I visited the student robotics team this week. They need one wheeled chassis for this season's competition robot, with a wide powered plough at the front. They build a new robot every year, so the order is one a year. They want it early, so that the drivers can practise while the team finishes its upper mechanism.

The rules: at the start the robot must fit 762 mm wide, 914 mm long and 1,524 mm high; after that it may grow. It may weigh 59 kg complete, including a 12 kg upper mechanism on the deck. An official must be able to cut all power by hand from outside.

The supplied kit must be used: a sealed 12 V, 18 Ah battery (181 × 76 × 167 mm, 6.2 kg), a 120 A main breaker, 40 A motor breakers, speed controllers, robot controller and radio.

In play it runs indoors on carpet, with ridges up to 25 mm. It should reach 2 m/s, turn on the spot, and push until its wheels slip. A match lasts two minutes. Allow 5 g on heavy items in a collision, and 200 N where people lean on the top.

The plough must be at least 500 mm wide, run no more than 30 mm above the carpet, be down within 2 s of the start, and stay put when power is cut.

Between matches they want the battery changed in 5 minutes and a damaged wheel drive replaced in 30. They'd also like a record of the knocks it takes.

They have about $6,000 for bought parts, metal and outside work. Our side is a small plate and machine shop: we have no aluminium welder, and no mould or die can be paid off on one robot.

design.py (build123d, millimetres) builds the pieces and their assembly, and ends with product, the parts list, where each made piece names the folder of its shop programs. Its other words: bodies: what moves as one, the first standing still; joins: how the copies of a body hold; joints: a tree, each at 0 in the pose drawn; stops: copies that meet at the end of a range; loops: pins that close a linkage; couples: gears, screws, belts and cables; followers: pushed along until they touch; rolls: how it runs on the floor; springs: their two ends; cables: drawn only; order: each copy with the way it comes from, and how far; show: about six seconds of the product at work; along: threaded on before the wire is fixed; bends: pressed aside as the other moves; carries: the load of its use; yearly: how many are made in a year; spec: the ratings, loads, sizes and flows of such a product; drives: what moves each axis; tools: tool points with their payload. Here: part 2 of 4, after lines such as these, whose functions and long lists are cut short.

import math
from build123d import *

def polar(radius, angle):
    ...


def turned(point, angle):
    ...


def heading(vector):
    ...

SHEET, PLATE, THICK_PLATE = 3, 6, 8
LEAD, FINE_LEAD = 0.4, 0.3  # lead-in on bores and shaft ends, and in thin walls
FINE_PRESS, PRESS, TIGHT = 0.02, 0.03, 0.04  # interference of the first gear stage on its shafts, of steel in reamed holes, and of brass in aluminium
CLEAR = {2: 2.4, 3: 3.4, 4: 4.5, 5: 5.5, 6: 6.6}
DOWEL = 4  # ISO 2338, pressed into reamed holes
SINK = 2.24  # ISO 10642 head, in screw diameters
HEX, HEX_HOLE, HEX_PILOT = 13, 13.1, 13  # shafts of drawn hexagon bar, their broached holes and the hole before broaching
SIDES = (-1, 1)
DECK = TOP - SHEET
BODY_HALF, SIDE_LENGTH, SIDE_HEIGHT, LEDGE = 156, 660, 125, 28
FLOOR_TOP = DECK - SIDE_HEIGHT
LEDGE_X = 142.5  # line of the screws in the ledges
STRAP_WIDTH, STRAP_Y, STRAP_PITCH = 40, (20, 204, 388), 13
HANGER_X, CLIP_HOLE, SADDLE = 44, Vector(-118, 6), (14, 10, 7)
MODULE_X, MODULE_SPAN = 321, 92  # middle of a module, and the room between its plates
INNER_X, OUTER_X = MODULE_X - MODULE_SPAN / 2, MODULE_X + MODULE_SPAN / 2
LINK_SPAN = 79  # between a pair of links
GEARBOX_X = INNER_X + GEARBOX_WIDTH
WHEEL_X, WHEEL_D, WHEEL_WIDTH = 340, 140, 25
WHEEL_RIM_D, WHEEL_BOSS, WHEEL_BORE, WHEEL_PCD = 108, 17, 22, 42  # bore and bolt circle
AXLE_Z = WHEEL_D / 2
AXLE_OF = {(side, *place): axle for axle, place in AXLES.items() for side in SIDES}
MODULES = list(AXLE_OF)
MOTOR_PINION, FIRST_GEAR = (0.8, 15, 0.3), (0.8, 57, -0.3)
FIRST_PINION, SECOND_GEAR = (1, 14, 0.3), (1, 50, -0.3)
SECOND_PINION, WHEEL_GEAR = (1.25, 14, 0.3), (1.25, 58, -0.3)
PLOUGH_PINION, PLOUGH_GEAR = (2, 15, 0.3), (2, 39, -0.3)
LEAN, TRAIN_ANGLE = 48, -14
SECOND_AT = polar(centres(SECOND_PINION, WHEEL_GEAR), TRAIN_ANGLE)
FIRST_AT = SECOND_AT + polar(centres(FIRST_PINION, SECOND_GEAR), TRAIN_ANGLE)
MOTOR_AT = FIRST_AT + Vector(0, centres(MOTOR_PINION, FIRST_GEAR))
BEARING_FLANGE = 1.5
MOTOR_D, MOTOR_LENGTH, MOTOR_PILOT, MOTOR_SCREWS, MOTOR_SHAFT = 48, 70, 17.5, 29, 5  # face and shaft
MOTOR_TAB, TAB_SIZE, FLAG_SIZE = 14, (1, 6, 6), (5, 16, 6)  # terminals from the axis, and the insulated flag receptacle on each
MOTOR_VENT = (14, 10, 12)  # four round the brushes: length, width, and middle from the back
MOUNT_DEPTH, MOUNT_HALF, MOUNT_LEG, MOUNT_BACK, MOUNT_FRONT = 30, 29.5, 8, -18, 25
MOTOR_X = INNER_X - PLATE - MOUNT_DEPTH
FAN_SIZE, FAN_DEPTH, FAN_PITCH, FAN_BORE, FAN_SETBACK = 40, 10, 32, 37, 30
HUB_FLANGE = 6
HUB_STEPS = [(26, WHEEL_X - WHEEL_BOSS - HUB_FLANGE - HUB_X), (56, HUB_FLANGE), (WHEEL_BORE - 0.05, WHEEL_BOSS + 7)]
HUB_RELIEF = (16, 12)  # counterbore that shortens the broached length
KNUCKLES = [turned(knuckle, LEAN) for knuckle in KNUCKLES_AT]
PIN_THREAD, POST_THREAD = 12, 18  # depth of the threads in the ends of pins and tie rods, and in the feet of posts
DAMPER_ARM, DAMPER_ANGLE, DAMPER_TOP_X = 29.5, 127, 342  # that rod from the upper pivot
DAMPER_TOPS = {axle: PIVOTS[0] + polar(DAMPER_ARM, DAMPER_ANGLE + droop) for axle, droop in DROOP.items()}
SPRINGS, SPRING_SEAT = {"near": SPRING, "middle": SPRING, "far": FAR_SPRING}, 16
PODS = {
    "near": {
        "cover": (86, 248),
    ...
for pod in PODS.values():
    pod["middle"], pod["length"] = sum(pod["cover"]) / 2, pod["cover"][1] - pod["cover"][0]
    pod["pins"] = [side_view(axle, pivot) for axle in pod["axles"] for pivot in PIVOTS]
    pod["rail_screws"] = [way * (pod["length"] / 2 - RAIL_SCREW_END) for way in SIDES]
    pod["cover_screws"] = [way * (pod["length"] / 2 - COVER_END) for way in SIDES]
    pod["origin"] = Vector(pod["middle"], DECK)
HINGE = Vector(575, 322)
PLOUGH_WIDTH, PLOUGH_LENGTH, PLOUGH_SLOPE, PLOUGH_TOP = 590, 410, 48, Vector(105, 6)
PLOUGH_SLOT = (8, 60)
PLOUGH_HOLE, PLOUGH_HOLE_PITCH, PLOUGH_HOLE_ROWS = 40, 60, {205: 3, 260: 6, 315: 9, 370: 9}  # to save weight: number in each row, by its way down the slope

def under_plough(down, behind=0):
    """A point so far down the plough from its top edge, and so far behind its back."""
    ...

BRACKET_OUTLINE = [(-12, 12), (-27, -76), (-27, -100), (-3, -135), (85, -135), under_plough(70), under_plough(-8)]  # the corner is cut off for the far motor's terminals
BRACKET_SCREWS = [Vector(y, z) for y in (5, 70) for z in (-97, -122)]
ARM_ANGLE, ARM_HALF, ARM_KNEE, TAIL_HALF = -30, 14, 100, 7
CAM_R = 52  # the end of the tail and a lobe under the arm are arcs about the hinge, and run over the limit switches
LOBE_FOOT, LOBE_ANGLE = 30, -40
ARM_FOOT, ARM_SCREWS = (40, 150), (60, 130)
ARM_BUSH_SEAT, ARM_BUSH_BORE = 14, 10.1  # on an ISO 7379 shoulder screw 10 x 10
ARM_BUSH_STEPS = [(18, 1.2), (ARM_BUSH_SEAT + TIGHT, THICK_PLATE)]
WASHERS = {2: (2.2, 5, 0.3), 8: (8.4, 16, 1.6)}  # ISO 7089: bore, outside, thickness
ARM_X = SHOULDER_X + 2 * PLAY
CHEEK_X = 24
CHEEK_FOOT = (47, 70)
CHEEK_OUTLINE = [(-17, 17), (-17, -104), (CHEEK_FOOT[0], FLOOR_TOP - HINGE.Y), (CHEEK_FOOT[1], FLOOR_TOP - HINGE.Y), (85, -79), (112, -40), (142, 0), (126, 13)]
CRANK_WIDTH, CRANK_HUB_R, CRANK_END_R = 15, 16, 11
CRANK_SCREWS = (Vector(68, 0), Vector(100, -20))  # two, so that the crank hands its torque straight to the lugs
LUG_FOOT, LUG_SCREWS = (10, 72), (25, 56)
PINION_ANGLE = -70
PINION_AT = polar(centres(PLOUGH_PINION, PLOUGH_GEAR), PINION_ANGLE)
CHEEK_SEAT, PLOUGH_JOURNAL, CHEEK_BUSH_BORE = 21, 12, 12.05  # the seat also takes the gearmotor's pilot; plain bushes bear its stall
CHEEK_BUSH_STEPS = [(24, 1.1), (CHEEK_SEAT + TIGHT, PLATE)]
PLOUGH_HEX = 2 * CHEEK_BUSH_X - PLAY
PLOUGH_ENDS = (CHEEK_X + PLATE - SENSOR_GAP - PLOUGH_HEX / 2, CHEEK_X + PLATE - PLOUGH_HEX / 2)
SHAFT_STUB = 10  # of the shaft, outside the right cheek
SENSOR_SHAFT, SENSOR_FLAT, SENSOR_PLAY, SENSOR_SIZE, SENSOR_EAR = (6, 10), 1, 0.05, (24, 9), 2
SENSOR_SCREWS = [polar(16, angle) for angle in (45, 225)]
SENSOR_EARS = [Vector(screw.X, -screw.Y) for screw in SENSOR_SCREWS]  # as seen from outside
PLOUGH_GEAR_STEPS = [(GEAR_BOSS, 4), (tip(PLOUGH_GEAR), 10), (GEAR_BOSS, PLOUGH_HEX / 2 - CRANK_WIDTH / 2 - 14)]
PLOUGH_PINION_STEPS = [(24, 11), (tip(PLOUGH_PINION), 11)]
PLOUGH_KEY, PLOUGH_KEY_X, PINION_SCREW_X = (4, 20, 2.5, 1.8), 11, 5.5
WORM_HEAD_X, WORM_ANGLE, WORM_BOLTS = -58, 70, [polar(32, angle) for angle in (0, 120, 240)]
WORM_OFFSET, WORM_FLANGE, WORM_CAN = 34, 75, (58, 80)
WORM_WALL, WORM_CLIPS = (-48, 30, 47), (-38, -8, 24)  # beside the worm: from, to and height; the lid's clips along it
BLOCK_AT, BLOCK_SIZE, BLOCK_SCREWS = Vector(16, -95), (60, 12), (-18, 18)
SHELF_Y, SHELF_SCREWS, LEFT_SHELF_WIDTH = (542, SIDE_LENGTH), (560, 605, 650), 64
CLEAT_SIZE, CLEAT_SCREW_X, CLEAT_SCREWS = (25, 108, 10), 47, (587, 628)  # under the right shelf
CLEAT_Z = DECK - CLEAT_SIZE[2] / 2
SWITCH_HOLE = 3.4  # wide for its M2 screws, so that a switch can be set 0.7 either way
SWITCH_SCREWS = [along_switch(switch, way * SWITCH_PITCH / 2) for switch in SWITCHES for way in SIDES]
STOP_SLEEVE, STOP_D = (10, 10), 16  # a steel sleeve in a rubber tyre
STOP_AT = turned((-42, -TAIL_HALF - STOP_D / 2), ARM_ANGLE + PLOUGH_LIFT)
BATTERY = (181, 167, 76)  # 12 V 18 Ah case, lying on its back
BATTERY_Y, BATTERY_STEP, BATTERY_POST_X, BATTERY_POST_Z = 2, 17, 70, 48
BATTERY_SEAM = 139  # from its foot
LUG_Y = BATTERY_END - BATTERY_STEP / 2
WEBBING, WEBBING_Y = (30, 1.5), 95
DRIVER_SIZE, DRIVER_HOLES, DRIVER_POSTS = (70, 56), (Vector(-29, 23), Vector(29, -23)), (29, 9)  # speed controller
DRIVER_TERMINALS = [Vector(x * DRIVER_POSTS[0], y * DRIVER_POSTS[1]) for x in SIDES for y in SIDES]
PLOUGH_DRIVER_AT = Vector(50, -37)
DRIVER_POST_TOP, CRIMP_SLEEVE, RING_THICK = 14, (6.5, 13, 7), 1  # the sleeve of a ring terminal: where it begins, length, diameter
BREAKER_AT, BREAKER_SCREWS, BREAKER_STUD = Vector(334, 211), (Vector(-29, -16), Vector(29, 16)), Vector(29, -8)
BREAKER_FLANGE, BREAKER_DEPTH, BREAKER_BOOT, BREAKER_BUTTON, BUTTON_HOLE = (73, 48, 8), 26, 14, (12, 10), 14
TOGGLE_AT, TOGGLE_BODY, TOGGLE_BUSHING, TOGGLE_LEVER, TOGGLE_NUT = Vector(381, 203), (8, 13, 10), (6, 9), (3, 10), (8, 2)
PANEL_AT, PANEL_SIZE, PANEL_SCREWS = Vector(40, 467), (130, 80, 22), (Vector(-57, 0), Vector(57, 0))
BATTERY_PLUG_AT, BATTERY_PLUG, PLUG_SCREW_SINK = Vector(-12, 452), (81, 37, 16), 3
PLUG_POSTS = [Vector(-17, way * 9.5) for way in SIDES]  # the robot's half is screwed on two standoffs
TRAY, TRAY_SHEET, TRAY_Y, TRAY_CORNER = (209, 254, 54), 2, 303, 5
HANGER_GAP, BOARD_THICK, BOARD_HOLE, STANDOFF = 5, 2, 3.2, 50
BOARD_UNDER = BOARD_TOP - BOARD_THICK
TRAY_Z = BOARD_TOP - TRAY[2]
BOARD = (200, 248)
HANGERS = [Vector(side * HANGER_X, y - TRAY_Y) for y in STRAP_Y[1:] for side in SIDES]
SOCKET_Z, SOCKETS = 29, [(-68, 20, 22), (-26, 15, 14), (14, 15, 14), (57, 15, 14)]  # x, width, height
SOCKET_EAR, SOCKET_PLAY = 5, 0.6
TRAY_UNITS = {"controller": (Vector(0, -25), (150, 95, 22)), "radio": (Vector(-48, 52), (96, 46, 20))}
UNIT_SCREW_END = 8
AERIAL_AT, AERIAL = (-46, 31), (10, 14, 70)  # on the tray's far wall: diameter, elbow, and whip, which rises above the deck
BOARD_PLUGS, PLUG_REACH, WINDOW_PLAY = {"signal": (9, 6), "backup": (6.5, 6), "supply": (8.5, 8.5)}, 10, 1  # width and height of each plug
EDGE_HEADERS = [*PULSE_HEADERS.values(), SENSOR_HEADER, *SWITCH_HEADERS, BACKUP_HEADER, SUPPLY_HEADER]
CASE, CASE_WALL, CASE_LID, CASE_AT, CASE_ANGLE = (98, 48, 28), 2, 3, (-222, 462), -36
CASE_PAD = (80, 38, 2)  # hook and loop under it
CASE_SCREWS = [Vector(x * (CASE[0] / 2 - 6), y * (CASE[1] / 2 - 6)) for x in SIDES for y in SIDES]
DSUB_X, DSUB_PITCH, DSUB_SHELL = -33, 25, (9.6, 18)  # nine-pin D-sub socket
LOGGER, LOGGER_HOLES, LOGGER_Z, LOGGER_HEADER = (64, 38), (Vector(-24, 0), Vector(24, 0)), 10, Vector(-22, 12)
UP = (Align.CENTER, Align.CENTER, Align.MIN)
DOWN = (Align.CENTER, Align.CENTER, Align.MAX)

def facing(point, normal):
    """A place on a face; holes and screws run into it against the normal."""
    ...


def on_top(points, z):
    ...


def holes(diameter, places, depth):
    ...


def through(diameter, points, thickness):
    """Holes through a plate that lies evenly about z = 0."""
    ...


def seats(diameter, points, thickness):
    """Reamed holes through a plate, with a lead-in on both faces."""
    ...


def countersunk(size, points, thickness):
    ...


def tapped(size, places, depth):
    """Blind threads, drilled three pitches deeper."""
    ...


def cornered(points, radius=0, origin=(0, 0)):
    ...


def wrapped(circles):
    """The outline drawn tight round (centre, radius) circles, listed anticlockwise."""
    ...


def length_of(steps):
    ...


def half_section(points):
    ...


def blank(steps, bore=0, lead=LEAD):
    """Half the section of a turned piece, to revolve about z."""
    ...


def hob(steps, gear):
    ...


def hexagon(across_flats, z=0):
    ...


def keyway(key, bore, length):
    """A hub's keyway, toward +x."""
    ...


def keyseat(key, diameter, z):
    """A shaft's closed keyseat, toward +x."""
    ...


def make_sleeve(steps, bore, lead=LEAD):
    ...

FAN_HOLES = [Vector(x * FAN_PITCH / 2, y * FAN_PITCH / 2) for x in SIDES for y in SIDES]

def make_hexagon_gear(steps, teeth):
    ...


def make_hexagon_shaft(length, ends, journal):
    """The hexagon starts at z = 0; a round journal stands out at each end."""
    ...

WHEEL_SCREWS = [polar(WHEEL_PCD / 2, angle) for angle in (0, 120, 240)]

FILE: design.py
def make_hub():
    with BuildPart() as hub:
        revolve(blank(HUB_STEPS, HEX_PILOT), Axis.Z)
        holes(HUB_RELIEF[0], [facing((0, 0, 0), (0, 0, -1))], HUB_RELIEF[1])
        extrude(hexagon(HEX_HOLE), length_of(HUB_STEPS), mode=Mode.SUBTRACT)
        holes(5, on_top(WHEEL_SCREWS, length_of(HUB_STEPS[:2])), HUB_FLANGE)
    return hub.part


# ======== Plough ========
ARM_MIDDLE, LUG_MIDDLE = ARM_X + THICK_PLATE / 2, (CRANK_WIDTH + THICK_PLATE) / 2
PLOUGH_SCREWS = [Vector(side * x, down) for x, downs in ((ARM_MIDDLE, ARM_SCREWS), (LUG_MIDDLE, LUG_SCREWS)) for side in SIDES for down in downs]


def make_plough():
    """y runs down the slope from the top edge; the cheeks' noses pass through the two slots."""
    with BuildPart() as plough:
        with BuildSketch():
            RectangleRounded(PLOUGH_WIDTH, PLOUGH_LENGTH, 2, align=(Align.CENTER, Align.MIN))
            with Locations(*[(side * (CHEEK_X + PLATE / 2), 0) for side in SIDES]):
                SlotOverall(2 * PLOUGH_SLOT[1], PLOUGH_SLOT[0], rotation=90, mode=Mode.SUBTRACT)
        extrude(amount=PLATE / 2, both=True)
        countersunk(4, PLOUGH_SCREWS, PLATE)
        through(PLOUGH_HOLE, [((k - (count - 1) / 2) * PLOUGH_HOLE_PITCH, down) for down, count in PLOUGH_HOLE_ROWS.items() for k in range(count)], PLATE)
    return plough.part


def foot_screws(downs):
    return [facing(under_plough(down), polar(1, 90 - PLOUGH_SLOPE)) for down in downs]


def make_plough_arm():
    along, cam = lambda x, y: turned((x, y), ARM_ANGLE), lambda angle: polar(CAM_R, ARM_ANGLE + angle)
    tail, root = (math.degrees(math.asin(half / CAM_R)) for half in (TAIL_HALF, ARM_HALF))
    with BuildPart() as arm:
        with BuildSketch() as outline:
            with BuildLine():
                CenterArc((0, 0), CAM_R, ARM_ANGLE + 180 - tail, 2 * tail)
                Polyline(cam(180 + tail), along(-24, -TAIL_HALF), along(-8, -ARM_HALF), along(LOBE_FOOT, -ARM_HALF), cam(LOBE_ANGLE))
                CenterArc((0, 0), CAM_R, ARM_ANGLE + LOBE_ANGLE, -LOBE_ANGLE - root)
                Polyline(cam(-root), along(ARM_KNEE, -ARM_HALF), under_plough(ARM_FOOT[1], 24), under_plough(ARM_FOOT[1]), under_plough(ARM_FOOT[0]),
                         along(ARM_KNEE, ARM_HALF), along(-8, ARM_HALF), along(-24, TAIL_HALF), cam(180 - tail))
            make_face()
            fillet(outline.vertices(), 2)
        extrude(amount=THICK_PLATE / 2, both=True)
        seats(ARM_BUSH_SEAT, [(0, 0)], THICK_PLATE)
        tapped(4, foot_screws(ARM_SCREWS), 12)
    return arm.part


def make_arm_bush():
    return make_sleeve(ARM_BUSH_STEPS, ARM_BUSH_BORE)


def make_cheek_bush():
    return make_sleeve(CHEEK_BUSH_STEPS, CHEEK_BUSH_BORE)


def make_lug(hole):
    with BuildPart() as lug:
        extrude(wrapped([(CRANK_SCREWS[0], CRANK_END_R), (under_plough(LUG_FOOT[1], 22), 3), (under_plough(LUG_FOOT[1], 3), 3), (under_plough(LUG_FOOT[0], 3), 3)]), THICK_PLATE / 2, both=True)
        through(hole, CRANK_SCREWS, THICK_PLATE)
        tapped(4, foot_screws(LUG_SCREWS), 12)
    return lug.part


def make_plain_lug():
    return make_lug(CLEAR[6])


def make_tapped_lug():
    return make_lug(6)


def make_crank():
    with BuildPart() as crank:
        extrude(wrapped([((0, 0), CRANK_HUB_R), *[(screw, CRANK_END_R) for screw in CRANK_SCREWS[::-1]]]), CRANK_WIDTH / 2, both=True)
        seats(HEX_PILOT, [(0, 0)], CRANK_WIDTH)
        extrude(hexagon(HEX_HOLE), CRANK_WIDTH / 2, both=True, mode=Mode.SUBTRACT)
        through(CLEAR[6], CRANK_SCREWS, CRANK_WIDTH)
    return crank.part


def make_plough_shaft():
    (diameter, length), end = SENSOR_SHAFT, -PLOUGH_ENDS[0]
    with BuildPart() as shaft:
        add(make_hexagon_shaft(PLOUGH_HEX, (PLOUGH_ENDS[0], PLOUGH_ENDS[1] + SHAFT_STUB), PLOUGH_JOURNAL))
        revolve(half_section([(0, end), (diameter / 2, end), (diameter / 2, end - length + LEAD), (diameter / 2 - LEAD, end - length), (0, end - length)]), Axis.Z)
        with Locations((diameter / 2, 0, end - LEAD)):
            Box(2 * SENSOR_FLAT, diameter, length, align=DOWN, mode=Mode.SUBTRACT)
    return shaft.part


def make_plough_gear():
    return make_hexagon_gear(PLOUGH_GEAR_STEPS, PLOUGH_GEAR)


def make_plough_pinion():
    with BuildPart() as pinion:
        revolve(blank(PLOUGH_PINION_STEPS, PLOUGH_JOURNAL), Axis.Z)
        hob(PLOUGH_PINION_STEPS, PLOUGH_PINION)
        keyway(PLOUGH_KEY, PLOUGH_JOURNAL, length_of(PLOUGH_PINION_STEPS))
        hub = PLOUGH_PINION_STEPS[0][0] / 2
        holes(4, [facing((-hub, 0, PINION_SCREW_X), (-1, 0, 0))], hub)
    return pinion.part


ACCESS_HOLE, KEY_HOLE = 12, 9  # for the crank screws in a cheek, and for their key in a bracket


def make_cheek():
    with BuildPart() as cheek:
        extrude(cornered(CHEEK_OUTLINE, 2), PLATE / 2, both=True)
        seats(CHEEK_SEAT, [(0, 0), PINION_AT], PLATE)
        through(CLEAR[6], [PINION_AT + bolt for bolt in WORM_BOLTS], PLATE)
        through(ACCESS_HOLE, CRANK_SCREWS, PLATE)
        through(CLEAR[5], [BLOCK_AT + Vector(y, 0) for y in BLOCK_SCREWS], PLATE)
        through(4, [Vector(y, CLEAT_Z) - HINGE for y in CLEAT_SCREWS], PLATE)
        through(3, SENSOR_SCREWS, PLATE)
        tapped(3, [facing((sum(CHEEK_FOOT) / 2, FLOOR_TOP - HINGE.Y, 0), (0, -1, 0))], 10)
    return cheek.part


def make_cheek_block():
    with BuildPart() as block:
        Box(*BLOCK_SIZE, 2 * CHEEK_X)
        tapped(5, [facing((y, 0, way * CHEEK_X), (0, 0, way)) for y in BLOCK_SCREWS for way in SIDES], PIN_THREAD)
    return block.part


def make_cleat():
    """The origin is on the face that lies against the cheek, under the middle shelf screw."""
    with BuildPart() as cleat:
        Box(*CLEAT_SIZE, align=(Align.MIN, Align.CENTER, Align.CENTER))
        through(3, [(CLEAT_SCREW_X - CHEEK_X - PLATE, y - SHELF_SCREWS[1]) for y in SHELF_SCREWS], CLEAT_SIZE[2])
        holes(CLEAR[4], [facing((CLEAT_SIZE[0], y - SHELF_SCREWS[1], 0), (1, 0, 0)) for y in CLEAT_SCREWS], CLEAT_SIZE[0])
    return cleat.part


def make_shelf(width, rows):
    """The origin is its near outer corner."""
    with BuildPart() as shelf:
        Box(width, SHELF_Y[1] - SHELF_Y[0], SHEET, align=(Align.MIN, Align.MIN, Align.CENTER))
        through(CLEAR[3], [(BODY_HALF - x, y - SHELF_Y[0]) for x in rows for y in SHELF_SCREWS], SHEET)
    return shelf.part


def make_left_shelf():
    return make_shelf(LEFT_SHELF_WIDTH, [LEDGE_X])


def make_right_shelf():
    return make_shelf(BODY_HALF - CHEEK_X - PLATE, [LEDGE_X, CLEAT_SCREW_X])


def make_plough_bracket():
    """Drilled alike for both sides: each carries a stop, the left the driver, the right the switches."""
    with BuildPart() as bracket:
        extrude(cornered(BRACKET_OUTLINE, 2), PLATE / 2, both=True)
        through(8, [(0, 0)], PLATE)
        through(6, [STOP_AT], PLATE)
        through(5, BRACKET_SCREWS, PLATE)
        through(4, [PLOUGH_DRIVER_AT + hole for hole in DRIVER_HOLES], PLATE)
        through(SWITCH_HOLE, SWITCH_SCREWS, PLATE)
        through(KEY_HOLE, CRANK_SCREWS, PLATE)
    return bracket.part


# ======== Controller box and black case ========
def unit_screws(unit):
    middle, size = TRAY_UNITS[unit]
    return [middle + Vector(way * (size[0] / 2 - UNIT_SCREW_END), 0) for way in SIDES]


TRAY_SCREWS = HANGERS + [screw for unit in TRAY_UNITS for screw in unit_screws(unit)]
SOCKET_SCREWS = [x + way * (width / 2 + SOCKET_EAR) for x, width, _ in SOCKETS for way in SIDES]


def window(plug):
    """Width and height of a plug's window in the tray, and its middle above the tray's bottom."""
    width, height = (size + WINDOW_PLAY for size in BOARD_PLUGS[plug])
    return width, height, BOARD_UNDER - TRAY_Z - height / 2


def make_tray():
    """Four walls folded up from one blank, inside radius one thickness; the origin is under its middle."""
    t = TRAY_SHEET
    with BuildPart() as tray:
        for plane, width, run in ((Plane.XZ, TRAY[0], TRAY[1]), (Plane.YZ, TRAY[1], TRAY[0])):
            with BuildSketch(plane) as section:
                Rectangle(width, TRAY[2], align=(Align.CENTER, Align.MIN))
                fillet(section.vertices().group_by(Axis.Y)[0], 2 * t)
                with Locations((0, t)):
                    RectangleRounded(width - 2 * t, 2 * TRAY[2], t, align=(Align.CENTER, Align.MIN), mode=Mode.SUBTRACT)
            extrude(amount=run / 2 - TRAY_CORNER, both=True)
        holes(CLEAR[3], on_top(TRAY_SCREWS, t), t)
        holes(CLEAR[6], [facing((AERIAL_AT[0], TRAY[1] / 2, AERIAL_AT[1]), (0, 1, 0))], t)
        for mouth, angle, plug in EDGE_HEADERS:
            width, height, z = window(plug)
            with Locations(Location((mouth.X, mouth.Y, z), (0, 0, angle))):
                Box(PLUG_REACH, width, height, align=(Align.MIN, Align.CENTER, Align.CENTER), mode=Mode.SUBTRACT)
        holes(CLEAR[3], [facing((x, -TRAY[1] / 2, SOCKET_Z), (0, -1, 0)) for x in SOCKET_SCREWS], t)
        for x, width, height in SOCKETS:
            with Locations((x, -TRAY[1] / 2, SOCKET_Z)):
                Box(width + SOCKET_PLAY, 2 * t, height + SOCKET_PLAY, mode=Mode.SUBTRACT)
    return tray.part


def make_board(size, mounts):
    with BuildPart() as board:
        Box(*size, BOARD_THICK, align=UP)
        holes(BOARD_HOLE, on_top(mounts, BOARD_THICK), BOARD_THICK)
    return board.part


def make_patch_board():
    """It hangs with its parts down; its solder side and patch wires look up."""
    return make_board(BOARD, HANGERS)


def make_logger_board():
    return make_board(LOGGER, LOGGER_HOLES)


def make_case():
    height, pilot = CASE[2] - CASE_LID, 2.3
    with BuildPart() as case:
        with BuildSketch():
            RectangleRounded(*CASE[:2], 3)
        extrude(amount=height)
        with BuildSketch(Plane.XY.offset(CASE_WALL)):
            Rectangle(CASE[0] - 2 * CASE_WALL, CASE[1] - 2 * CASE_WALL)
            with Locations(*[screw + Vector(math.copysign(2, screw.X), math.copysign(2, screw.Y)) for screw in CASE_SCREWS]):
                RectangleRounded(12, 12, 3, mode=Mode.SUBTRACT)  # corner posts
        extrude(amount=height, mode=Mode.SUBTRACT)
        with Locations(*LOGGER_HOLES):
            Cylinder(3.5, LOGGER_Z, align=UP)
        holes(pilot, on_top(CASE_SCREWS, height), 10)
        holes(pilot, on_top(LOGGER_HOLES, LOGGER_Z), 8.4)
    return case.part


def make_case_lid():
    with BuildPart() as lid:
        with BuildSketch():
            RectangleRounded(*CASE[:2], 3)
            with Locations((DSUB_X, 0)):
                RectangleRounded(DSUB_SHELL[0] + 0.8, DSUB_SHELL[1] + 0.8, 2.5, mode=Mode.SUBTRACT)
        extrude(amount=CASE_LID / 2, both=True)
        through(CLEAR[3], CASE_SCREWS + [(DSUB_X, way * DSUB_PITCH / 2) for way in SIDES], CASE_LID)
    return lid.part


# ======== Bought parts ========
KEY_SIZE = {2: 1.5, 3: 2.5, 4: 3, 5: 4, 6: 5, 8: 6}


def make_cap_screw(size, length):
    head = {2: 3.8, 3: 5.5, 4: 7, 5: 8.5, 6: 10}[size]
    with BuildPart() as screw:
        revolve(half_section([(0, -length), (size / 2, -length), (size / 2, 0), (head / 2, 0), (head / 2, size), (0, size)]), Axis.Z)
        extrude(hexagon(KEY_SIZE[size], size / 2), size, mode=Mode.SUBTRACT)
    return screw.part


def make_button_screw(size, length):
    head, height = {3: 5.7, 4: 7.6, 5: 9.5, 6: 10.5, 8: 14}[size], 0.55 * size
    with BuildPart() as screw:
        revolve(half_section([(0, -length), (size / 2, -length), (size / 2, 0), (head / 2, 0), (head / 2, 0.15 * height), (0.38 * head, 0.7 * height), (0.24 * head, height), (0, height)]), Axis.Z)
        extrude(hexagon(KEY_SIZE[size] * 0.75, height / 3), size, mode=Mode.SUBTRACT)
    return screw.part


def make_flanged_screw(size, length):
    flange, rim, height = {5: 11.8, 8: 17.8}[size], 0.2 * size, 0.55 * size
    with BuildPart() as screw:
        revolve(half_section([(0, -length), (size / 2, -length), (size / 2, 0), (flange / 2, 0), (flange / 2, rim), (0.38 * flange, rim), (0.3 * flange, 0.8 * height), (0.2 * flange, height), (0, height)]), Axis.Z)
        extrude(hexagon(KEY_SIZE[size] * 0.75, height / 3), size, mode=Mode.SUBTRACT)
    return screw.part


def make_dowel(length):
    return make_sleeve([(DOWEL, length)], 0)


def make_countersunk_screw(size, length):
    head = SINK * size
    with BuildPart() as screw:
        revolve(half_section([(0, -length), (size / 2, -length), (size / 2, (size - head) / 2), (head / 2, 0), (0, 0)]), Axis.Z)
        extrude(hexagon(KEY_SIZE[size] * 0.8, -size / 2), size, mode=Mode.SUBTRACT)
    return screw.part


def make_tapping_screw(length):
    with BuildPart() as screw:
        revolve(half_section([(0, -length), (0.3, -length), (1.45, 2.3 - length), (1.45, 0), (2.75, 0), (2.75, 1.3), (1.8, 2.4), (0, 2.4)]), Axis.Z)
    return screw.part


def make_set_screw():
    with BuildPart() as screw:
        Cylinder(2, 6, align=DOWN)
        extrude(hexagon(2, -2), 2, mode=Mode.SUBTRACT)
    return screw.part


def make_nut(size, across_flats, height):
    with BuildPart() as nut:
        extrude(hexagon(across_flats), height)
        Cylinder(size / 2, height, align=UP, mode=Mode.SUBTRACT)
    return nut.part


def make_washer(size):
    bore, outside, thickness = WASHERS[size]
    with BuildPart() as washer:
        Cylinder(outside / 2, thickness, align=UP)
        Cylinder(bore / 2, thickness, align=UP, mode=Mode.SUBTRACT)
    return washer.part


def make_gear_key(sizes):
    """Its underside lies on z = 0, its length runs along x."""
    with BuildPart() as key:
        with BuildSketch():
            SlotOverall(sizes[1], sizes[0])
        extrude(amount=sizes[0])
    return key.part


def make_outer_ring(bearing):
    """The flange stands on z = 0; the rest lies below, in the plate."""
    _, outside, flange, _, bore, width = bearing
    low = BEARING_FLANGE - width
    with BuildPart() as ring:
        revolve(half_section([(bore / 2, low), (outside / 2, low), (outside / 2, 0), (flange / 2, 0), (flange / 2, BEARING_FLANGE), (bore / 2, BEARING_FLANGE), (bore / 2, BEARING_FLANGE - 0.4),
                              (bearing[3] / 2 + 0.05, BEARING_FLANGE - 0.4), (bearing[3] / 2 + 0.05, low + 0.4), (bore / 2, low + 0.4)]), Axis.Z)
    return ring.part


def make_inner_ring(bearing):
    with BuildPart() as ring:
        with Locations((0, 0, BEARING_FLANGE)):
            Cylinder(bearing[3] / 2, bearing[5], align=DOWN)
            Cylinder(bearing[0] / 2, bearing[5], align=DOWN, mode=Mode.SUBTRACT)
        chamfer(ring.edges().filter_by(GeomType.CIRCLE).group_by(SortBy.RADIUS)[0], 0.2)
    return ring.part


def make_wheel_centre():
    """Dished; two stand back to back on z = 0."""
    rim, boss = WHEEL_RIM_D / 2, HUB_STEPS[1][0] / 2
    with BuildPart() as centre:
        revolve(half_section([(WHEEL_BORE / 2, 0), (rim, 0), (rim, WHEEL_WIDTH - 1), (rim - 3, WHEEL_WIDTH - 1), (rim - 6, 5), (boss + 3, 5), (boss, WHEEL_BOSS), (WHEEL_BORE / 2, WHEEL_BOSS)]), Axis.Z)
        with PolarLocations((rim + boss) / 2 - 1, 6, start_angle=30):
            Box(rim - boss - 1, 3, WHEEL_BOSS - 3, align=UP)
        holes(CLEAR[5], on_top(WHEEL_SCREWS, WHEEL_BOSS), WHEEL_BOSS)
    return centre.part


def make_tyre():
    with BuildPart() as tyre:
        with BuildSketch(Plane.XZ) as section:
            Polygon((WHEEL_RIM_D / 2, 0.8), (WHEEL_D / 2, 0.8), (WHEEL_D / 2, WHEEL_WIDTH), (WHEEL_RIM_D / 2, WHEEL_WIDTH), align=None)
            fillet(section.vertices().group_by(Axis.X)[-1].sort_by(Axis.Y)[-1], 8)
            fillet(section.vertices().group_by(Axis.X)[-1].sort_by(Axis.Y)[0], 1.5)
        revolve(axis=Axis.Z)
    return tyre.part


def make_motor_can():
    """The face is at z = 0; a flux ring lies round the can, and two tabs stand out behind."""
    r, back, bore = MOTOR_D / 2, -MOTOR_LENGTH, MOTOR_SHAFT / 2 + 0.03
    with BuildPart() as can:
        revolve(half_section([(bore, 4.5), (MOTOR_PILOT / 2 - 0.03, 4.5), (MOTOR_PILOT / 2 - 0.03, 0), (r - 3, 0), (r - 2, -1), (r - 2, -3), (r, -3), (r, back + 4), (r - 2, back + 4), (r - 2, back), (7, back), (7, back - 3),
                              (bore, back - 3), (bore, back + 4), (16, back + 4), (16, -8), (bore, -8)]), Axis.Z)
        holes(4, on_top([(0, way * MOTOR_SCREWS / 2) for way in SIDES], 0), 6)
        with Locations(*[(way * MOTOR_TAB, 0, back) for way in SIDES]):
            Box(*TAB_SIZE, align=DOWN)
        with Locations(*[(0, way * 12, back + 2) for way in SIDES]):
            Box(14, 5, 4, mode=Mode.SUBTRACT)  # vents
        with Locations((0, 0, back + MOTOR_VENT[2])):
            with PolarLocations(r, 4, start_angle=45):
                Box(r, MOTOR_VENT[1], MOTOR_VENT[0], mode=Mode.SUBTRACT)
    return can.part


def make_motor_terminal():
    """A flag receptacle in its boot, about the root of its tab; the lead leaves toward +y."""
    with BuildPart() as terminal:
        with Locations((0, -TAB_SIZE[1] / 2 - 1, -0.5)):
            Box(*FLAG_SIZE, align=(Align.CENTER, Align.MIN, Align.MAX))
        Box(TAB_SIZE[0] - TIGHT, *TAB_SIZE[1:], align=DOWN, mode=Mode.SUBTRACT)  # its jaws grip the tab
    return terminal.part


def make_motor_rotor():
    r, back = MOTOR_SHAFT / 2, -MOTOR_LENGTH
    with BuildPart() as rotor:
        revolve(half_section([(0, 19), (r - LEAD, 19), (r, 19 - LEAD), (r, -8.1), (5, -8.1), (5, -12), (15.5, -14), (15.5, -50), (6, -53), (6, back + 4.1), (r, back + 4.1), (r, back - 3), (0, back - 3)]), Axis.Z)
    return rotor.part


def fan_blades(z, height):
    with Locations((0, 0, z)):
        Cylinder(10, height, align=UP)
        with PolarLocations(14, 7):
            Box(10, 0.8, height - 1, rotation=(35, 0, 0), align=UP)


def make_fan():
    with BuildPart() as fan:
        with BuildSketch():
            RectangleRounded(FAN_SIZE, FAN_SIZE, 3)
            Circle(FAN_BORE / 2, mode=Mode.SUBTRACT)
        extrude(amount=FAN_DEPTH)
        holes(CLEAR[3], on_top(FAN_HOLES, FAN_DEPTH), FAN_DEPTH)
        fan_blades(1, FAN_DEPTH - 2)
    return fan.part


def make_worm_head():
    """About the output shaft, which runs along z; its three feet stand on z = 0, and the worm lies along x."""
    middle = WORM_HEAD_X + CHEEK_X + PLATE
    with BuildPart() as head:
        revolve(half_section([(6.03, 4), (10.47, 4), (10.47, -4), (14, -14), (40, -17), (42, -19), (42, middle - 16), (6.03, middle - 16)]), Axis.Z)
        with Locations(*[turned(bolt, -WORM_ANGLE) for bolt in WORM_BOLTS]):
            Cylinder(7, 18, align=DOWN)
        with Locations(*[Location((0, 0, -7), (0, 0, heading(bolt) - WORM_ANGLE + turn)) for bolt in WORM_BOLTS for turn in (0, 60)]):
            with Locations((10, 0, 0)):
                Box(22, 3, 11, align=(Align.MIN, Align.CENTER, Align.MAX))  # ribs
        with BuildSketch(Plane.XY.offset(middle)):
            Polygon((30, WORM_OFFSET), (-WORM_FLANGE, WORM_OFFSET), (-WORM_FLANGE, WORM_OFFSET + 30), (6 - WORM_FLANGE, WORM_OFFSET + 31), (9 - WORM_FLANGE, WORM_OFFSET + 27), (22 - WORM_FLANGE, WORM_OFFSET + 15), (22, WORM_OFFSET + 12), (30, WORM_OFFSET + 8), align=None)
        revolve(axis=Axis((0, WORM_OFFSET, middle), (1, 0, 0)))
        with Locations((WORM_WALL[0], 20, middle - 16)):
            Box(WORM_WALL[1] - WORM_WALL[0], WORM_WALL[2] - 20, 10, align=(Align.MIN, Align.MIN, Align.MIN))  # the wall that the lid closes
        with Locations((26, WORM_OFFSET, middle)):
            Box(82, 17, 3, align=(Align.MAX, Align.MIN, Align.CENTER))  # rib along the worm
        with Locations((26, WORM_OFFSET, middle)):
            Box(14, 24, 22)  # seat of the worm's thrust screw
        with Locations(*[Location((6 - WORM_FLANGE, WORM_OFFSET + way * 17, middle + way * 17), (0, 90, 0)) for way in SIDES]):
            Cylinder(4.5, 14, align=UP)  # bosses of the can's screws
        with Locations((0, 0, middle)):
            Cylinder(26, 14, mode=Mode.SUBTRACT)  # room of the worm wheel
        holes(6, on_top([turned(bolt, -WORM_ANGLE) for bolt in WORM_BOLTS], 0), 13)
    return head.part


def make_worm_can():
    with BuildPart() as can:
        with Locations(facing((-WORM_FLANGE, WORM_OFFSET, WORM_HEAD_X + CHEEK_X + PLATE), (-1, 0, 0))):
            Cylinder(WORM_CAN[0] / 2, WORM_CAN[1], align=UP)
        fillet(can.edges().filter_by(GeomType.CIRCLE).sort_by(Axis.X)[0], 6)
    return can.part


def make_worm_cover():
    """The black lid of the worm head, with its clips."""
    with BuildPart() as cover:
        with Locations((0, 0, WORM_HEAD_X + CHEEK_X + PLATE - 16)):
            Cylinder(44, 8, align=DOWN)
            with Locations((WORM_WALL[0], 0, 0)):
                Box(WORM_WALL[1] - WORM_WALL[0], WORM_WALL[2] + 3, 8, align=(Align.MIN, Align.MIN, Align.MAX))
            with Locations(*[Location(polar(43.5, angle), (0, 0, angle)) for angle in (-40, -100, -160)], *[Location((x, WORM_WALL[2] + 1.5), (0, 0, 90)) for x in WORM_CLIPS]):
                Box(3, 9, 9, align=UP)
                with Locations((0, 0, 2)):
                    Box(3, 4, 4.5, align=UP, mode=Mode.SUBTRACT)
    return cover.part


def make_worm_output():
    """In the head's coordinates: the worm wheel and its keyed shaft."""
    middle, r, end = WORM_HEAD_X + CHEEK_X + PLATE, PLOUGH_JOURNAL / 2, 2 * (CHEEK_X + PLATE)
    with BuildPart() as output:
        revolve(half_section([(0, middle - 15), (r, middle - 15), (r, middle - 6.9), (25.5, middle - 6.9), (25.5, middle + 6.9), (r, middle + 6.9), (r, end - LEAD), (r - LEAD, end), (0, end)]), Axis.Z)
        keyseat(PLOUGH_KEY, PLOUGH_JOURNAL, PLOUGH_KEY_X + CHEEK_X + PLATE)
    return output.part


def make_battery():
    """The origin is under the middle of its foot; the terminals stand in the two steps of its head."""
    with BuildPart() as battery:
        Box(BATTERY[0], BATTERY[1] - BATTERY_STEP, BATTERY[2], align=(Align.CENTER, Align.MIN, Align.MIN))
        chamfer(battery.edges().filter_by(Axis.Y), 1.5)
        Box(78, BATTERY[1] - 6, BATTERY[2], align=(Align.CENTER, Align.MIN, Align.MIN))
        with Locations((0, BATTERY_SEAM, BATTERY[2])):
            Box(BATTERY[0], 1, 1, mode=Mode.SUBTRACT)  # joint of case and lid
        with Locations(*[(side * 19, BATTERY[1] - 16, BATTERY[2]) for side in SIDES]):
            Box(34, 16, 6, mode=Mode.SUBTRACT)
        with Locations(*[(side * BATTERY_POST_X, LUG_Y - BATTERY_Y, 0) for side in SIDES]):
            Box(36, BATTERY_STEP, BATTERY_POST_Z, align=UP)
        holes(5, on_top([(side * BATTERY_POST_X, LUG_Y - BATTERY_Y) for side in SIDES], BATTERY_POST_Z), 12)
    return battery.part


def make_battery_lug():
    """A 6 AWG lug in its insulating boot; the cable leaves toward +y."""
    with BuildPart() as lug:
        Box(40, BATTERY_STEP - 2, 26, align=UP)
        fillet(lug.edges().group_by(Axis.Z)[-1], 5)
        holes(CLEAR[5], on_top([(0, 0)], 3), 3)
        holes(10, on_top([(0, 0)], 26), 23)
    return lug.part


def make_battery_strap():
    height = BATTERY[2] + SHEET
    with BuildPart() as strap:
        with BuildSketch(Plane.XZ):
            with Locations((0, height / 2 - SHEET)):
                RectangleRounded(BATTERY[0] + 2 * WEBBING[1], height + 2 * WEBBING[1], WEBBING[1])
                Rectangle(BATTERY[0], height, mode=Mode.SUBTRACT)
        extrude(amount=WEBBING[0] / 2, both=True)
    return strap.part


def make_speed_controller():
    """Its base lies on z = 0: terminals at both ends, the fan on top."""
    with BuildPart() as driver:
        with BuildSketch():
            RectangleRounded(*DRIVER_SIZE, 3)
        extrude(amount=PLATE)
        Box(44, 48, 22, align=UP)
        with Locations(*DRIVER_TERMINALS):
            Box(11, 14, DRIVER_POST_TOP, align=UP)
        holes(3, on_top(DRIVER_TERMINALS, DRIVER_POST_TOP), 7)
        with BuildSketch(Plane.XY.offset(22)):
            RectangleRounded(FAN_SIZE, FAN_SIZE, 3)
            Circle(FAN_BORE / 2, mode=Mode.SUBTRACT)
        extrude(amount=20)
        fan_blades(22, 16)
        holes(CLEAR[4], on_top(DRIVER_HOLES, PLATE), PLATE)
    return driver.part


def make_ring_terminal():
    """Its ring lies on z = 0, and its sleeve points along x."""
    start, length, diameter = CRIMP_SLEEVE
    with BuildPart() as terminal:
        extrude(wrapped([((0, 0), 3.5), ((start + 2, 0), 2)]), RING_THICK)
        with Locations(Location((start, 0, diameter / 2), (0, 90, 0))):
            Cylinder(diameter / 2, length, align=UP)
        with Locations((start, 0, RING_THICK)):
            Box(2, 4, RING_THICK, align=(Align.MIN, Align.CENTER, Align.MIN))
        holes(BOARD_HOLE, on_top([(0, 0)], RING_THICK), RING_THICK)
    return terminal.part


def make_main_breaker():
    """120 A. Its face lies on z = 0, with the button below; behind it stands a stud at each end, in a boot."""
    with BuildPart() as breaker:
        with BuildSketch():
            RectangleRounded(*BREAKER_FLANGE[:2], 5)
        extrude(amount=BREAKER_FLANGE[2])
        Box(40, 44, BREAKER_DEPTH, align=UP)
        Cylinder(BREAKER_BUTTON[0] / 2, BREAKER_BUTTON[1], align=DOWN)
        with Locations(BREAKER_STUD, -BREAKER_STUD):
            Cylinder(BREAKER_BOOT / 2, BREAKER_DEPTH, align=UP)
        holes(4, on_top(BREAKER_SCREWS, BREAKER_FLANGE[2]), BREAKER_FLANGE[2])
    return breaker.part


def make_backup_switch():
    """Its body lies behind the side, below z = 0; the lever is drawn in mid-throw."""
    with BuildPart() as switch:
        Box(*TOGGLE_BODY, align=DOWN)
        Cylinder(TOGGLE_BUSHING[0] / 2, TOGGLE_BUSHING[1], align=UP)
        Cylinder(TOGGLE_LEVER[0] / 2, TOGGLE_BUSHING[1] + TOGGLE_LEVER[1], align=UP)
    return switch.part


def make_breaker_panel():
    """Two rows of plug-in breakers on one base."""
    with BuildPart() as panel:
        Box(*PANEL_SIZE, align=UP)
        with GridLocations(28, 36, 4, 2):
            Box(10, 30, PANEL_SIZE[2] + 18, align=UP)
        holes(4, [facing(screw, (0, 0, -1)) for screw in PANEL_SCREWS], 10)
    return panel.part


def make_boxed_unit(size, screw, screws):
    with BuildPart() as case:
        Box(*size, align=UP)
        chamfer(case.edges().group_by(Axis.Z)[-1], 2)
        holes(screw, [facing(point, (0, 0, -1)) for point in screws], 8)
    return case.part


def make_tray_unit(unit):
    middle, size = TRAY_UNITS[unit]
    return make_boxed_unit(size, 3, [screw - middle for screw in unit_screws(unit)])


def make_aerial():
    """Its stud passes the wall below z = 0; the whip rises along y."""
    diameter, elbow, whip = AERIAL
    with BuildPart() as aerial:
        Cylinder(3, 8, align=DOWN)
        Cylinder(diameter / 2 + 0.5, elbow + diameter / 2 + 1, align=UP)
        with Locations(Location((0, 0, elbow), (-90, 0, 0))):
            Cone(diameter / 2, diameter / 3, whip, align=UP)
    return aerial.part


def make_board_plug(plug):
    """What stands out of its header, along x; the board lies on z = 0 above it."""
    with BuildPart() as housing:
        with Locations((0, 0, -WINDOW_PLAY / 2)):
            Box(PLUG_REACH, *BOARD_PLUGS[plug], align=(Align.MIN, Align.CENTER, Align.MAX))
        chamfer(housing.edges().filter_by(Axis.X).group_by(Axis.Z)[0], 1)
    return housing.part

def make_saddle():
    with BuildPart() as saddle:
        Box(*SADDLE, align=DOWN)
        with Locations((0, 0, 2 - SADDLE[2])):
            Box(SADDLE[0], 4, 1.2, mode=Mode.SUBTRACT)
        holes(3, on_top([(0, 0)], 0), 4.5)
    return saddle.part


def make_case_pad():
    with BuildPart() as pad:
        with BuildSketch():
            RectangleRounded(*CASE_PAD[:2], 3)
        extrude(amount=CASE_PAD[2])
    return pad.part


def make_stop_sleeve():
    return make_sleeve([STOP_SLEEVE], 6.1, 0)


def make_stop_tyre():
    return make_sleeve([(STOP_D, STOP_SLEEVE[1] - 1)], STOP_SLEEVE[0], 0)


def make_sensor_case():
    """It lies on z = 0, by two ears."""
    diameter, height = SENSOR_SIZE
    with BuildPart() as case:
        extrude(wrapped([(ear, 4) for ear in SENSOR_EARS]), SENSOR_EAR)
        Cylinder(diameter / 2, height, align=UP)
        Cylinder(5 + SENSOR_PLAY, height, align=UP, mode=Mode.SUBTRACT)
        with Locations((0, 0, height / 2)):
            Cylinder(9.5, 2 + 2 * SENSOR_PLAY, mode=Mode.SUBTRACT)
        holes(CLEAR[3], on_top(SENSOR_EARS, SENSOR_EAR), SENSOR_EAR)
    return case.part


def make_sensor_rotor():
    """In the case's coordinates: a hub with a flatted bore, and the wiper's disc."""
    height, r = SENSOR_SIZE[1], (SENSOR_SHAFT[0] + SENSOR_PLAY) / 2
    with BuildPart() as rotor:
        with Locations((0, 0, height / 2)):
            Cylinder(5, height - 2)
            Cylinder(9, 2)
        with BuildSketch():
            Circle(r)
            with Locations((r, 0)):
                Rectangle(2 * SENSOR_FLAT, 2 * r, mode=Mode.SUBTRACT)
        extrude(amount=height, mode=Mode.SUBTRACT)
    return rotor.part


def make_socket(width, height):
    """A keyed panel socket; its flange lies behind the wall, below z = 0."""
    with BuildPart() as socket:
        Box(width + 4 * SOCKET_EAR - 2, height + 3, 5, align=DOWN)
        with Locations((0, 0, -10)):
            Box(width, height, 16, align=UP)
        with Locations((0, 0, -2)):
            Box(width - 3, height - 3, 8, align=UP, mode=Mode.SUBTRACT)
        with Locations((0, height / 2 - 2, -2)):
            Box(2, 2, 8, align=UP)
        holes(3, on_top([(way * (width / 2 + SOCKET_EAR), 0) for way in SIDES], 0), 5)
    return socket.part


def make_dsub():
    with BuildPart() as socket:
        Box(12.5, 31, 4, align=DOWN)
        with BuildSketch(Plane.XY.offset(-8)):
            RectangleRounded(*DSUB_SHELL, 2.5)
        extrude(amount=14)
        holes(1, on_top([(-1.4, 2.77 * k) for k in range(-2, 3)] + [(1.4, 2.77 * (k + 0.5)) for k in range(-2, 2)], 6), 4)
        holes(3, on_top([(0, way * DSUB_PITCH / 2) for way in SIDES], 0), 4)
    return socket.part


def make_plug(size):
    """A mated pair of keyed housings along x, with their latch."""
    with BuildPart() as plug:
        Box(*size)
        chamfer(plug.edges().filter_by(Axis.X), 1.5)
        with Locations((0, 0, size[2] / 2)):
            Box(size[0] / 3, 6, 4)
    return plug.part


def make_battery_plug():
    top = on_top(PLUG_POSTS, BATTERY_PLUG[2] / 2)
    with BuildPart() as plug:
        add(make_plug(BATTERY_PLUG))
        holes(CLEAR[3], top, BATTERY_PLUG[2])
        holes(6, top, PLUG_SCREW_SINK)
    return plug.part


def make_grommet(size, wall):
    hole, bore = size[0] / 2, size[1] / 2
    with BuildPart() as grommet:
        revolve(half_section([(bore, -wall - 2), (hole + 2.5, -wall - 2), (hole + 2.5, -wall), (hole, -wall), (hole, 0), (hole + 2.5, 0), (hole + 2.5, 2), (bore, 2)]), Axis.Z)
    return grommet.part


def make_hanger_spacer():
    return make_sleeve([(7, HANGER_GAP)], CLEAR[3], 0)


# ======== Catalogue units ========
PARALLEL_KEY_B = 4  # width
PARALLEL_KEY_H = 4  # height
PARALLEL_KEY_L = 20  # length over the round ends
PARALLEL_KEY_CHAMFER = 0.2  # chamfer of the long edges


def make_parallel_key_key():
    with BuildPart() as key:
        with BuildSketch():
            SlotOverall(PARALLEL_KEY_L, PARALLEL_KEY_B)
        extrude(amount=PARALLEL_KEY_H)
        chamfer(key.faces().sort_by(Axis.Z)[0].edges() + key.faces().sort_by(Axis.Z)[-1].edges(), PARALLEL_KEY_CHAMFER)
    return key.part


SHOULDER_SCREW_D = 10  # shoulder diameter, h8
SHOULDER_SCREW_L = 10  # shoulder length, +0.25 / 0
SHOULDER_SCREW_M = 8  # thread, major diameter
SHOULDER_SCREW_PITCH = 1.25  # thread pitch
SHOULDER_SCREW_B = 13  # thread length below the shoulder, neck included
SHOULDER_SCREW_NECK = 6.25  # neck diameter between thread and shoulder
SHOULDER_SCREW_NECKW = 2.8  # neck length, without thread
SHOULDER_SCREW_RELIEF = 2  # grinding relief under the head, where the shoulder doesn't guide
SHOULDER_SCREW_HEAD = 16  # head diameter
SHOULDER_SCREW_K = 7  # head height
SHOULDER_SCREW_HEX = 5  # hexagon socket, across flats
SHOULDER_SCREW_SOCKET = 4.2  # socket depth


def make_shoulder_screw_screw():
    down = (Align.CENTER, Align.CENTER, Align.MAX)
    with BuildPart() as screw:
        with Locations((0, 0, SHOULDER_SCREW_L + SHOULDER_SCREW_K)):
            Cylinder(SHOULDER_SCREW_HEAD / 2, SHOULDER_SCREW_K, align=down)
        chamfer(screw.edges().group_by(Axis.Z)[-1], 0.04 * SHOULDER_SCREW_HEAD)
        with BuildSketch(Plane.XY.offset(SHOULDER_SCREW_L + SHOULDER_SCREW_K)):
            RegularPolygon(SHOULDER_SCREW_HEX / 2, 6, major_radius=False)
        extrude(amount=-SHOULDER_SCREW_SOCKET, mode=Mode.SUBTRACT)
        with Locations((0, 0, SHOULDER_SCREW_L)):
            Cylinder(0.47 * SHOULDER_SCREW_D, SHOULDER_SCREW_RELIEF, align=down)
        with Locations((0, 0, SHOULDER_SCREW_L - SHOULDER_SCREW_RELIEF)):
            Cylinder(SHOULDER_SCREW_D / 2, SHOULDER_SCREW_L - SHOULDER_SCREW_RELIEF, align=down)  # the ground shoulder
        chamfer(screw.edges().group_by(Axis.Z)[0], 0.03 * SHOULDER_SCREW_D)
        Cylinder(SHOULDER_SCREW_NECK / 2, SHOULDER_SCREW_NECKW, align=down)
        with Locations((0, 0, -SHOULDER_SCREW_NECKW)):
            Cylinder(SHOULDER_SCREW_M / 2, SHOULDER_SCREW_B - SHOULDER_SCREW_NECKW, align=down)  # the thread, at its major diameter
        chamfer(screw.edges().group_by(Axis.Z)[0], 0.6 * SHOULDER_SCREW_PITCH)
    return screw.part


HEXAGON_STANDOFF_M = 3  # thread, major diameter
HEXAGON_STANDOFF_L = 50  # length
HEXAGON_STANDOFF_AF = 5.5  # width across flats
HEXAGON_STANDOFF_DEPTH = 8  # thread depth from each end; half of L where it runs right through


def make_hexagon_standoff_standoff():
    up = (Align.CENTER, Align.CENTER, Align.MIN)
    with BuildPart() as standoff:
        Cylinder(0.59 * HEXAGON_STANDOFF_AF, HEXAGON_STANDOFF_L, align=up)
        chamfer(standoff.edges().filter_by(GeomType.CIRCLE), 0.08 * HEXAGON_STANDOFF_AF)  # turned ends, which cut the hexagon's corners
        with BuildSketch():
            RegularPolygon(HEXAGON_STANDOFF_AF / 2, 6, major_radius=False, rotation=30)
        extrude(amount=HEXAGON_STANDOFF_L, mode=Mode.INTERSECT)
        with Locations((0, 0, 0), (0, 0, HEXAGON_STANDOFF_L - HEXAGON_STANDOFF_DEPTH)):
            Cylinder(HEXAGON_STANDOFF_M / 2, HEXAGON_STANDOFF_DEPTH, align=up, mode=Mode.SUBTRACT)  # threads, at their major diameter
    return standoff.part


SUB_MICROSWITCH_LEVER_HX = -8.6  # lever's hinge along x
SUB_MICROSWITCH_LEVER_HY = 7.6  # lever's hinge above the mounting holes
SUB_MICROSWITCH_LEVER_REACH = 16  # lever's length from its hinge
SUB_MICROSWITCH_LEVER_LIFT = 12.5  # lever's slope at rest
SUB_MICROSWITCH_LEVER_WIDE = 3.6  # lever width
SUB_MICROSWITCH_LEVER_ROLLER = 0  # roller diameter, 0 for a plain lever
SUB_MICROSWITCH_LEVER_RISE = 0  # roller's axis above the lever
SUB_MICROSWITCH_LEVER_L = 19.8  # case length
SUB_MICROSWITCH_LEVER_H = 10.2  # case height
SUB_MICROSWITCH_LEVER_T = 6.4  # case thickness
SUB_MICROSWITCH_LEVER_BELOW = 2.9  # mounting holes above the case's foot
SUB_MICROSWITCH_LEVER_PITCH = 9.5  # between the mounting holes
SUB_MICROSWITCH_LEVER_HOLE = 2.35  # mounting hole
SUB_MICROSWITCH_LEVER_PX = -2.5  # plunger from the middle, along x
SUB_MICROSWITCH_LEVER_PD = 2  # plunger diameter
SUB_MICROSWITCH_LEVER_TX = [-8, 0.8, 8]  # terminals along x
SUB_MICROSWITCH_LEVER_TERM_W = 3.2  # terminal width
SUB_MICROSWITCH_LEVER_TERM_L = 6.4  # terminal length
SUB_MICROSWITCH_LEVER_TERM_T = 0.5  # terminal thickness
SUB_MICROSWITCH_LEVER_EYE = 1.6  # hole in the terminal, 0 for none


def make_sub_microswitch_lever_case():
    top = SUB_MICROSWITCH_LEVER_H - SUB_MICROSWITCH_LEVER_BELOW
    with BuildPart() as case:
        with Locations((0, top - SUB_MICROSWITCH_LEVER_H / 2, SUB_MICROSWITCH_LEVER_T / 2)):
            Box(SUB_MICROSWITCH_LEVER_L, SUB_MICROSWITCH_LEVER_H, SUB_MICROSWITCH_LEVER_T)
        chamfer(case.edges().filter_by(Axis.Z), 0.4)
        with Locations((-SUB_MICROSWITCH_LEVER_PITCH / 2, 0, SUB_MICROSWITCH_LEVER_T / 2), (SUB_MICROSWITCH_LEVER_PITCH / 2, 0, SUB_MICROSWITCH_LEVER_T / 2)):
            Cylinder(SUB_MICROSWITCH_LEVER_HOLE / 2, SUB_MICROSWITCH_LEVER_T, mode=Mode.SUBTRACT)
        with Locations((SUB_MICROSWITCH_LEVER_PX, top - 1.4, SUB_MICROSWITCH_LEVER_T / 2)):
            Box(SUB_MICROSWITCH_LEVER_PD + 0.9, 2.8, SUB_MICROSWITCH_LEVER_PD + 0.1, mode=Mode.SUBTRACT)  # the plunger's guide
        with Locations((SUB_MICROSWITCH_LEVER_HX, SUB_MICROSWITCH_LEVER_HY, SUB_MICROSWITCH_LEVER_T / 2)):
            Cylinder(0.65, SUB_MICROSWITCH_LEVER_WIDE + 0.2, mode=Mode.SUBTRACT)  # groove for the lever's hinge
        with BuildSketch(Plane.XY.offset(SUB_MICROSWITCH_LEVER_T - 1.2)):
            with Locations((0, top - SUB_MICROSWITCH_LEVER_H / 2)):
                Rectangle(SUB_MICROSWITCH_LEVER_L, SUB_MICROSWITCH_LEVER_H)
                Rectangle(SUB_MICROSWITCH_LEVER_L - 0.4, SUB_MICROSWITCH_LEVER_H - 0.4, mode=Mode.SUBTRACT)
        extrude(amount=0.15, mode=Mode.SUBTRACT)  # joint of case and cover
    return case.part


def make_sub_microswitch_lever_lever():
    under = (SUB_MICROSWITCH_LEVER_PX - SUB_MICROSWITCH_LEVER_HX) * math.tan(math.radians(SUB_MICROSWITCH_LEVER_LIFT)) + SUB_MICROSWITCH_LEVER_HY  # the lever's height over the plunger
    foot = SUB_MICROSWITCH_LEVER_H - SUB_MICROSWITCH_LEVER_BELOW - 1
    with BuildPart() as lever:
        with Locations(Location((SUB_MICROSWITCH_LEVER_HX, SUB_MICROSWITCH_LEVER_HY, SUB_MICROSWITCH_LEVER_T / 2), (0, 0, SUB_MICROSWITCH_LEVER_LIFT))):
            Cylinder(0.6, SUB_MICROSWITCH_LEVER_WIDE)  # rolled end, the hinge
            with Locations((SUB_MICROSWITCH_LEVER_REACH / 2, 0, 0)):
                Box(SUB_MICROSWITCH_LEVER_REACH, 0.3, SUB_MICROSWITCH_LEVER_WIDE)
            if SUB_MICROSWITCH_LEVER_ROLLER:
                with Locations((SUB_MICROSWITCH_LEVER_REACH, SUB_MICROSWITCH_LEVER_RISE / 2 + 0.3, SUB_MICROSWITCH_LEVER_WIDE / 2 - 0.15), (SUB_MICROSWITCH_LEVER_REACH, SUB_MICROSWITCH_LEVER_RISE / 2 + 0.3, 0.15 - SUB_MICROSWITCH_LEVER_WIDE / 2)):
                    Box(2, SUB_MICROSWITCH_LEVER_RISE + 0.9, 0.3)  # ears
                with Locations((SUB_MICROSWITCH_LEVER_REACH, SUB_MICROSWITCH_LEVER_RISE, 0)):
                    Cylinder(SUB_MICROSWITCH_LEVER_ROLLER / 2, SUB_MICROSWITCH_LEVER_WIDE - 0.6)
                    Cylinder(0.6, SUB_MICROSWITCH_LEVER_WIDE + 0.4)
        with Locations(Location((SUB_MICROSWITCH_LEVER_PX, (under - 0.1 + foot) / 2, SUB_MICROSWITCH_LEVER_T / 2), (90, 0, 0))):
            Cylinder(SUB_MICROSWITCH_LEVER_PD / 2, under - 0.1 - foot)  # the plunger, which follows the lever
    return lever.part


def make_sub_microswitch_lever_terminals():
    with BuildPart() as tabs:
        with Locations(*[(x, -SUB_MICROSWITCH_LEVER_BELOW - SUB_MICROSWITCH_LEVER_TERM_L / 2, SUB_MICROSWITCH_LEVER_T / 2) for x in SUB_MICROSWITCH_LEVER_TX]):
            Box(SUB_MICROSWITCH_LEVER_TERM_T, SUB_MICROSWITCH_LEVER_TERM_L, SUB_MICROSWITCH_LEVER_TERM_W)
        if SUB_MICROSWITCH_LEVER_EYE:
            with Locations(*[Location((x, -SUB_MICROSWITCH_LEVER_BELOW - SUB_MICROSWITCH_LEVER_TERM_L + 2.2, SUB_MICROSWITCH_LEVER_T / 2), (0, 90, 0)) for x in SUB_MICROSWITCH_LEVER_TX]):
                Cylinder(SUB_MICROSWITCH_LEVER_EYE / 2, 2, mode=Mode.SUBTRACT)
    return tabs.part


# ======== Places ========
def on(module, x, point=(0, 0), angle=0, way=0):
    """A place on a module. way: 1 turns the piece's z outward, -1 inward, 0 lays a plate with its y up."""
    side, y, toward = module
    point, along = Vector(point), polar(1, angle)
    return Location(Plane((side * x, y + toward * point.X, AXLE_Z + point.Y), (0, toward * along.X, along.Y), (side * way or toward, 0, 0)))


def on_upright(module, x, point=(0, 0), angle=LEAN, way=0):
    return on(module, x, turned(point, LEAN), angle, way)


def across(x, point, angle=0, way=1):
    """A place in the robot's side view, with the piece's z along x."""
    return Location(Plane((x, point.X, point.Y), (0, *tuple(polar(1, angle))[:2]), (way, 0, 0)))


def on_plough(x, point=(0, 0), angle=0, way=1):
    return across(x, HINGE + Vector(point), angle, way)


def damper_top(module, x=DAMPER_TOP_X, way=1):
    return on(module, x, DAMPER_TOPS[AXLE_OF[module]], way=way)


def on_damper(module, along=0):
    foot = on(module, MODULE_X, KNUCKLES[0]).position
    axis = (damper_top(module).position - foot).normalized()
    return Location(Plane(foot + axis * along, Vector(1, 0, 0) - axis * axis.X, axis))


def on_ring(module):
    return on_damper(module, SPRING_SEAT + SPRINGS[AXLE_OF[module]][3])


def on_tab(module, pole):
    """The root of a motor's tab, with y toward the pod."""
    side, _, toward = module
    return on_upright(module, MOTOR_X - MOTOR_LENGTH, MOTOR_AT + Vector(0, pole * MOTOR_TAB), LEAN - 90 * side * toward, 1)


def on_header(header):
    mouth, angle, _ = header
    return Location((mouth.X, TRAY_Y + mouth.Y, BOARD_UNDER), (0, 0, angle))


def on_fan_plate(module, x, y, z):
    side, _, toward = module
    origin = on_upright(module, MOTOR_X - FAN_SETBACK, MOTOR_AT + Vector(MOUNT_HALF, 0)).position
    return Location(Plane(origin, (side, 0, 0), (0, toward * polar(1, LEAN).X, polar(1, LEAN).Y))) * Pos(x, y, z)


def below(point, z):
    return facing((point.X, point.Y, z), (0, 0, -1))


def in_keyseat(key, diameter, z):
    return Location((diameter / 2 - key[2], 0, z), (0, 90, 0))


def meshed(angle, gear, mate, line):
    """The angle at which mate engages gear, when gear stands at angle and mate lies along line."""
    return line + 180 + 180 / mate[1] - (angle - line) * gear[1] / mate[1]


def plug_place(ends, side=1):
    start, end = (Vector(side * x, y, z) for x, y, z in ends)
    along = (end - start).normalized()
    return Location(Plane((start + end) / 2, along, along.cross(Vector(0, 0, 1)).cross(along)))


SECOND_TURN = meshed(0, WHEEL_GEAR, SECOND_PINION, LEAN + TRAIN_ANGLE)
FIRST_TURN = meshed(SECOND_TURN, SECOND_GEAR, FIRST_PINION, LEAN + TRAIN_ANGLE)
MOTOR_TURN = meshed(FIRST_TURN, FIRST_GEAR, MOTOR_PINION, LEAN + 90)
PINION_TURN = meshed(0, PLOUGH_GEAR, PLOUGH_PINION, PINION_ANGLE)
CHEEK_OUT = CHEEK_X + PLATE
SIDE_PODS = [(side, pod) for pod in PODS.values() for side in SIDES]
RODS = [(side, rod) for side, pod in SIDE_PODS for rod in pod["rods"]]
BRACES = [(side, brace) for side, pod in SIDE_PODS for brace in pod["braces"]]
LINK_X = [MODULE_X + way * (LINK_SPAN + PLATE) / 2 for way in SIDES]
SMALL_BEARINGS = [on_upright(m, x, at, way=way) for m in MODULES for at in (FIRST_AT, SECOND_AT) for x, way in ((INNER_X, 1), (GEARBOX_X, -1))]
AXLE_BEARINGS = [on(m, x, way=way) for m in MODULES for x, way in ((INNER_X, 1), (OUTER_X, -1))]
WHEELS = [on(m, WHEEL_X, way=way) for m in MODULES for way in SIDES]
MOTORS = [on_upright(m, MOTOR_X, MOTOR_AT, LEAN + 90, 1) for m in MODULES]
STRAPS = [Pos(0, y, DECK + SHEET / 2) for y in STRAP_Y]
PLOUGH_PLACE = Location(Plane((0, *tuple(HINGE + PLOUGH_TOP)[:2]), (1, 0, 0), (0, *tuple(polar(1, 90 - PLOUGH_SLOPE))[:2]))) * Pos(0, 0, PLATE / 2)
WORM_PLACE = on_plough(-CHEEK_OUT, PINION_AT, WORM_ANGLE)
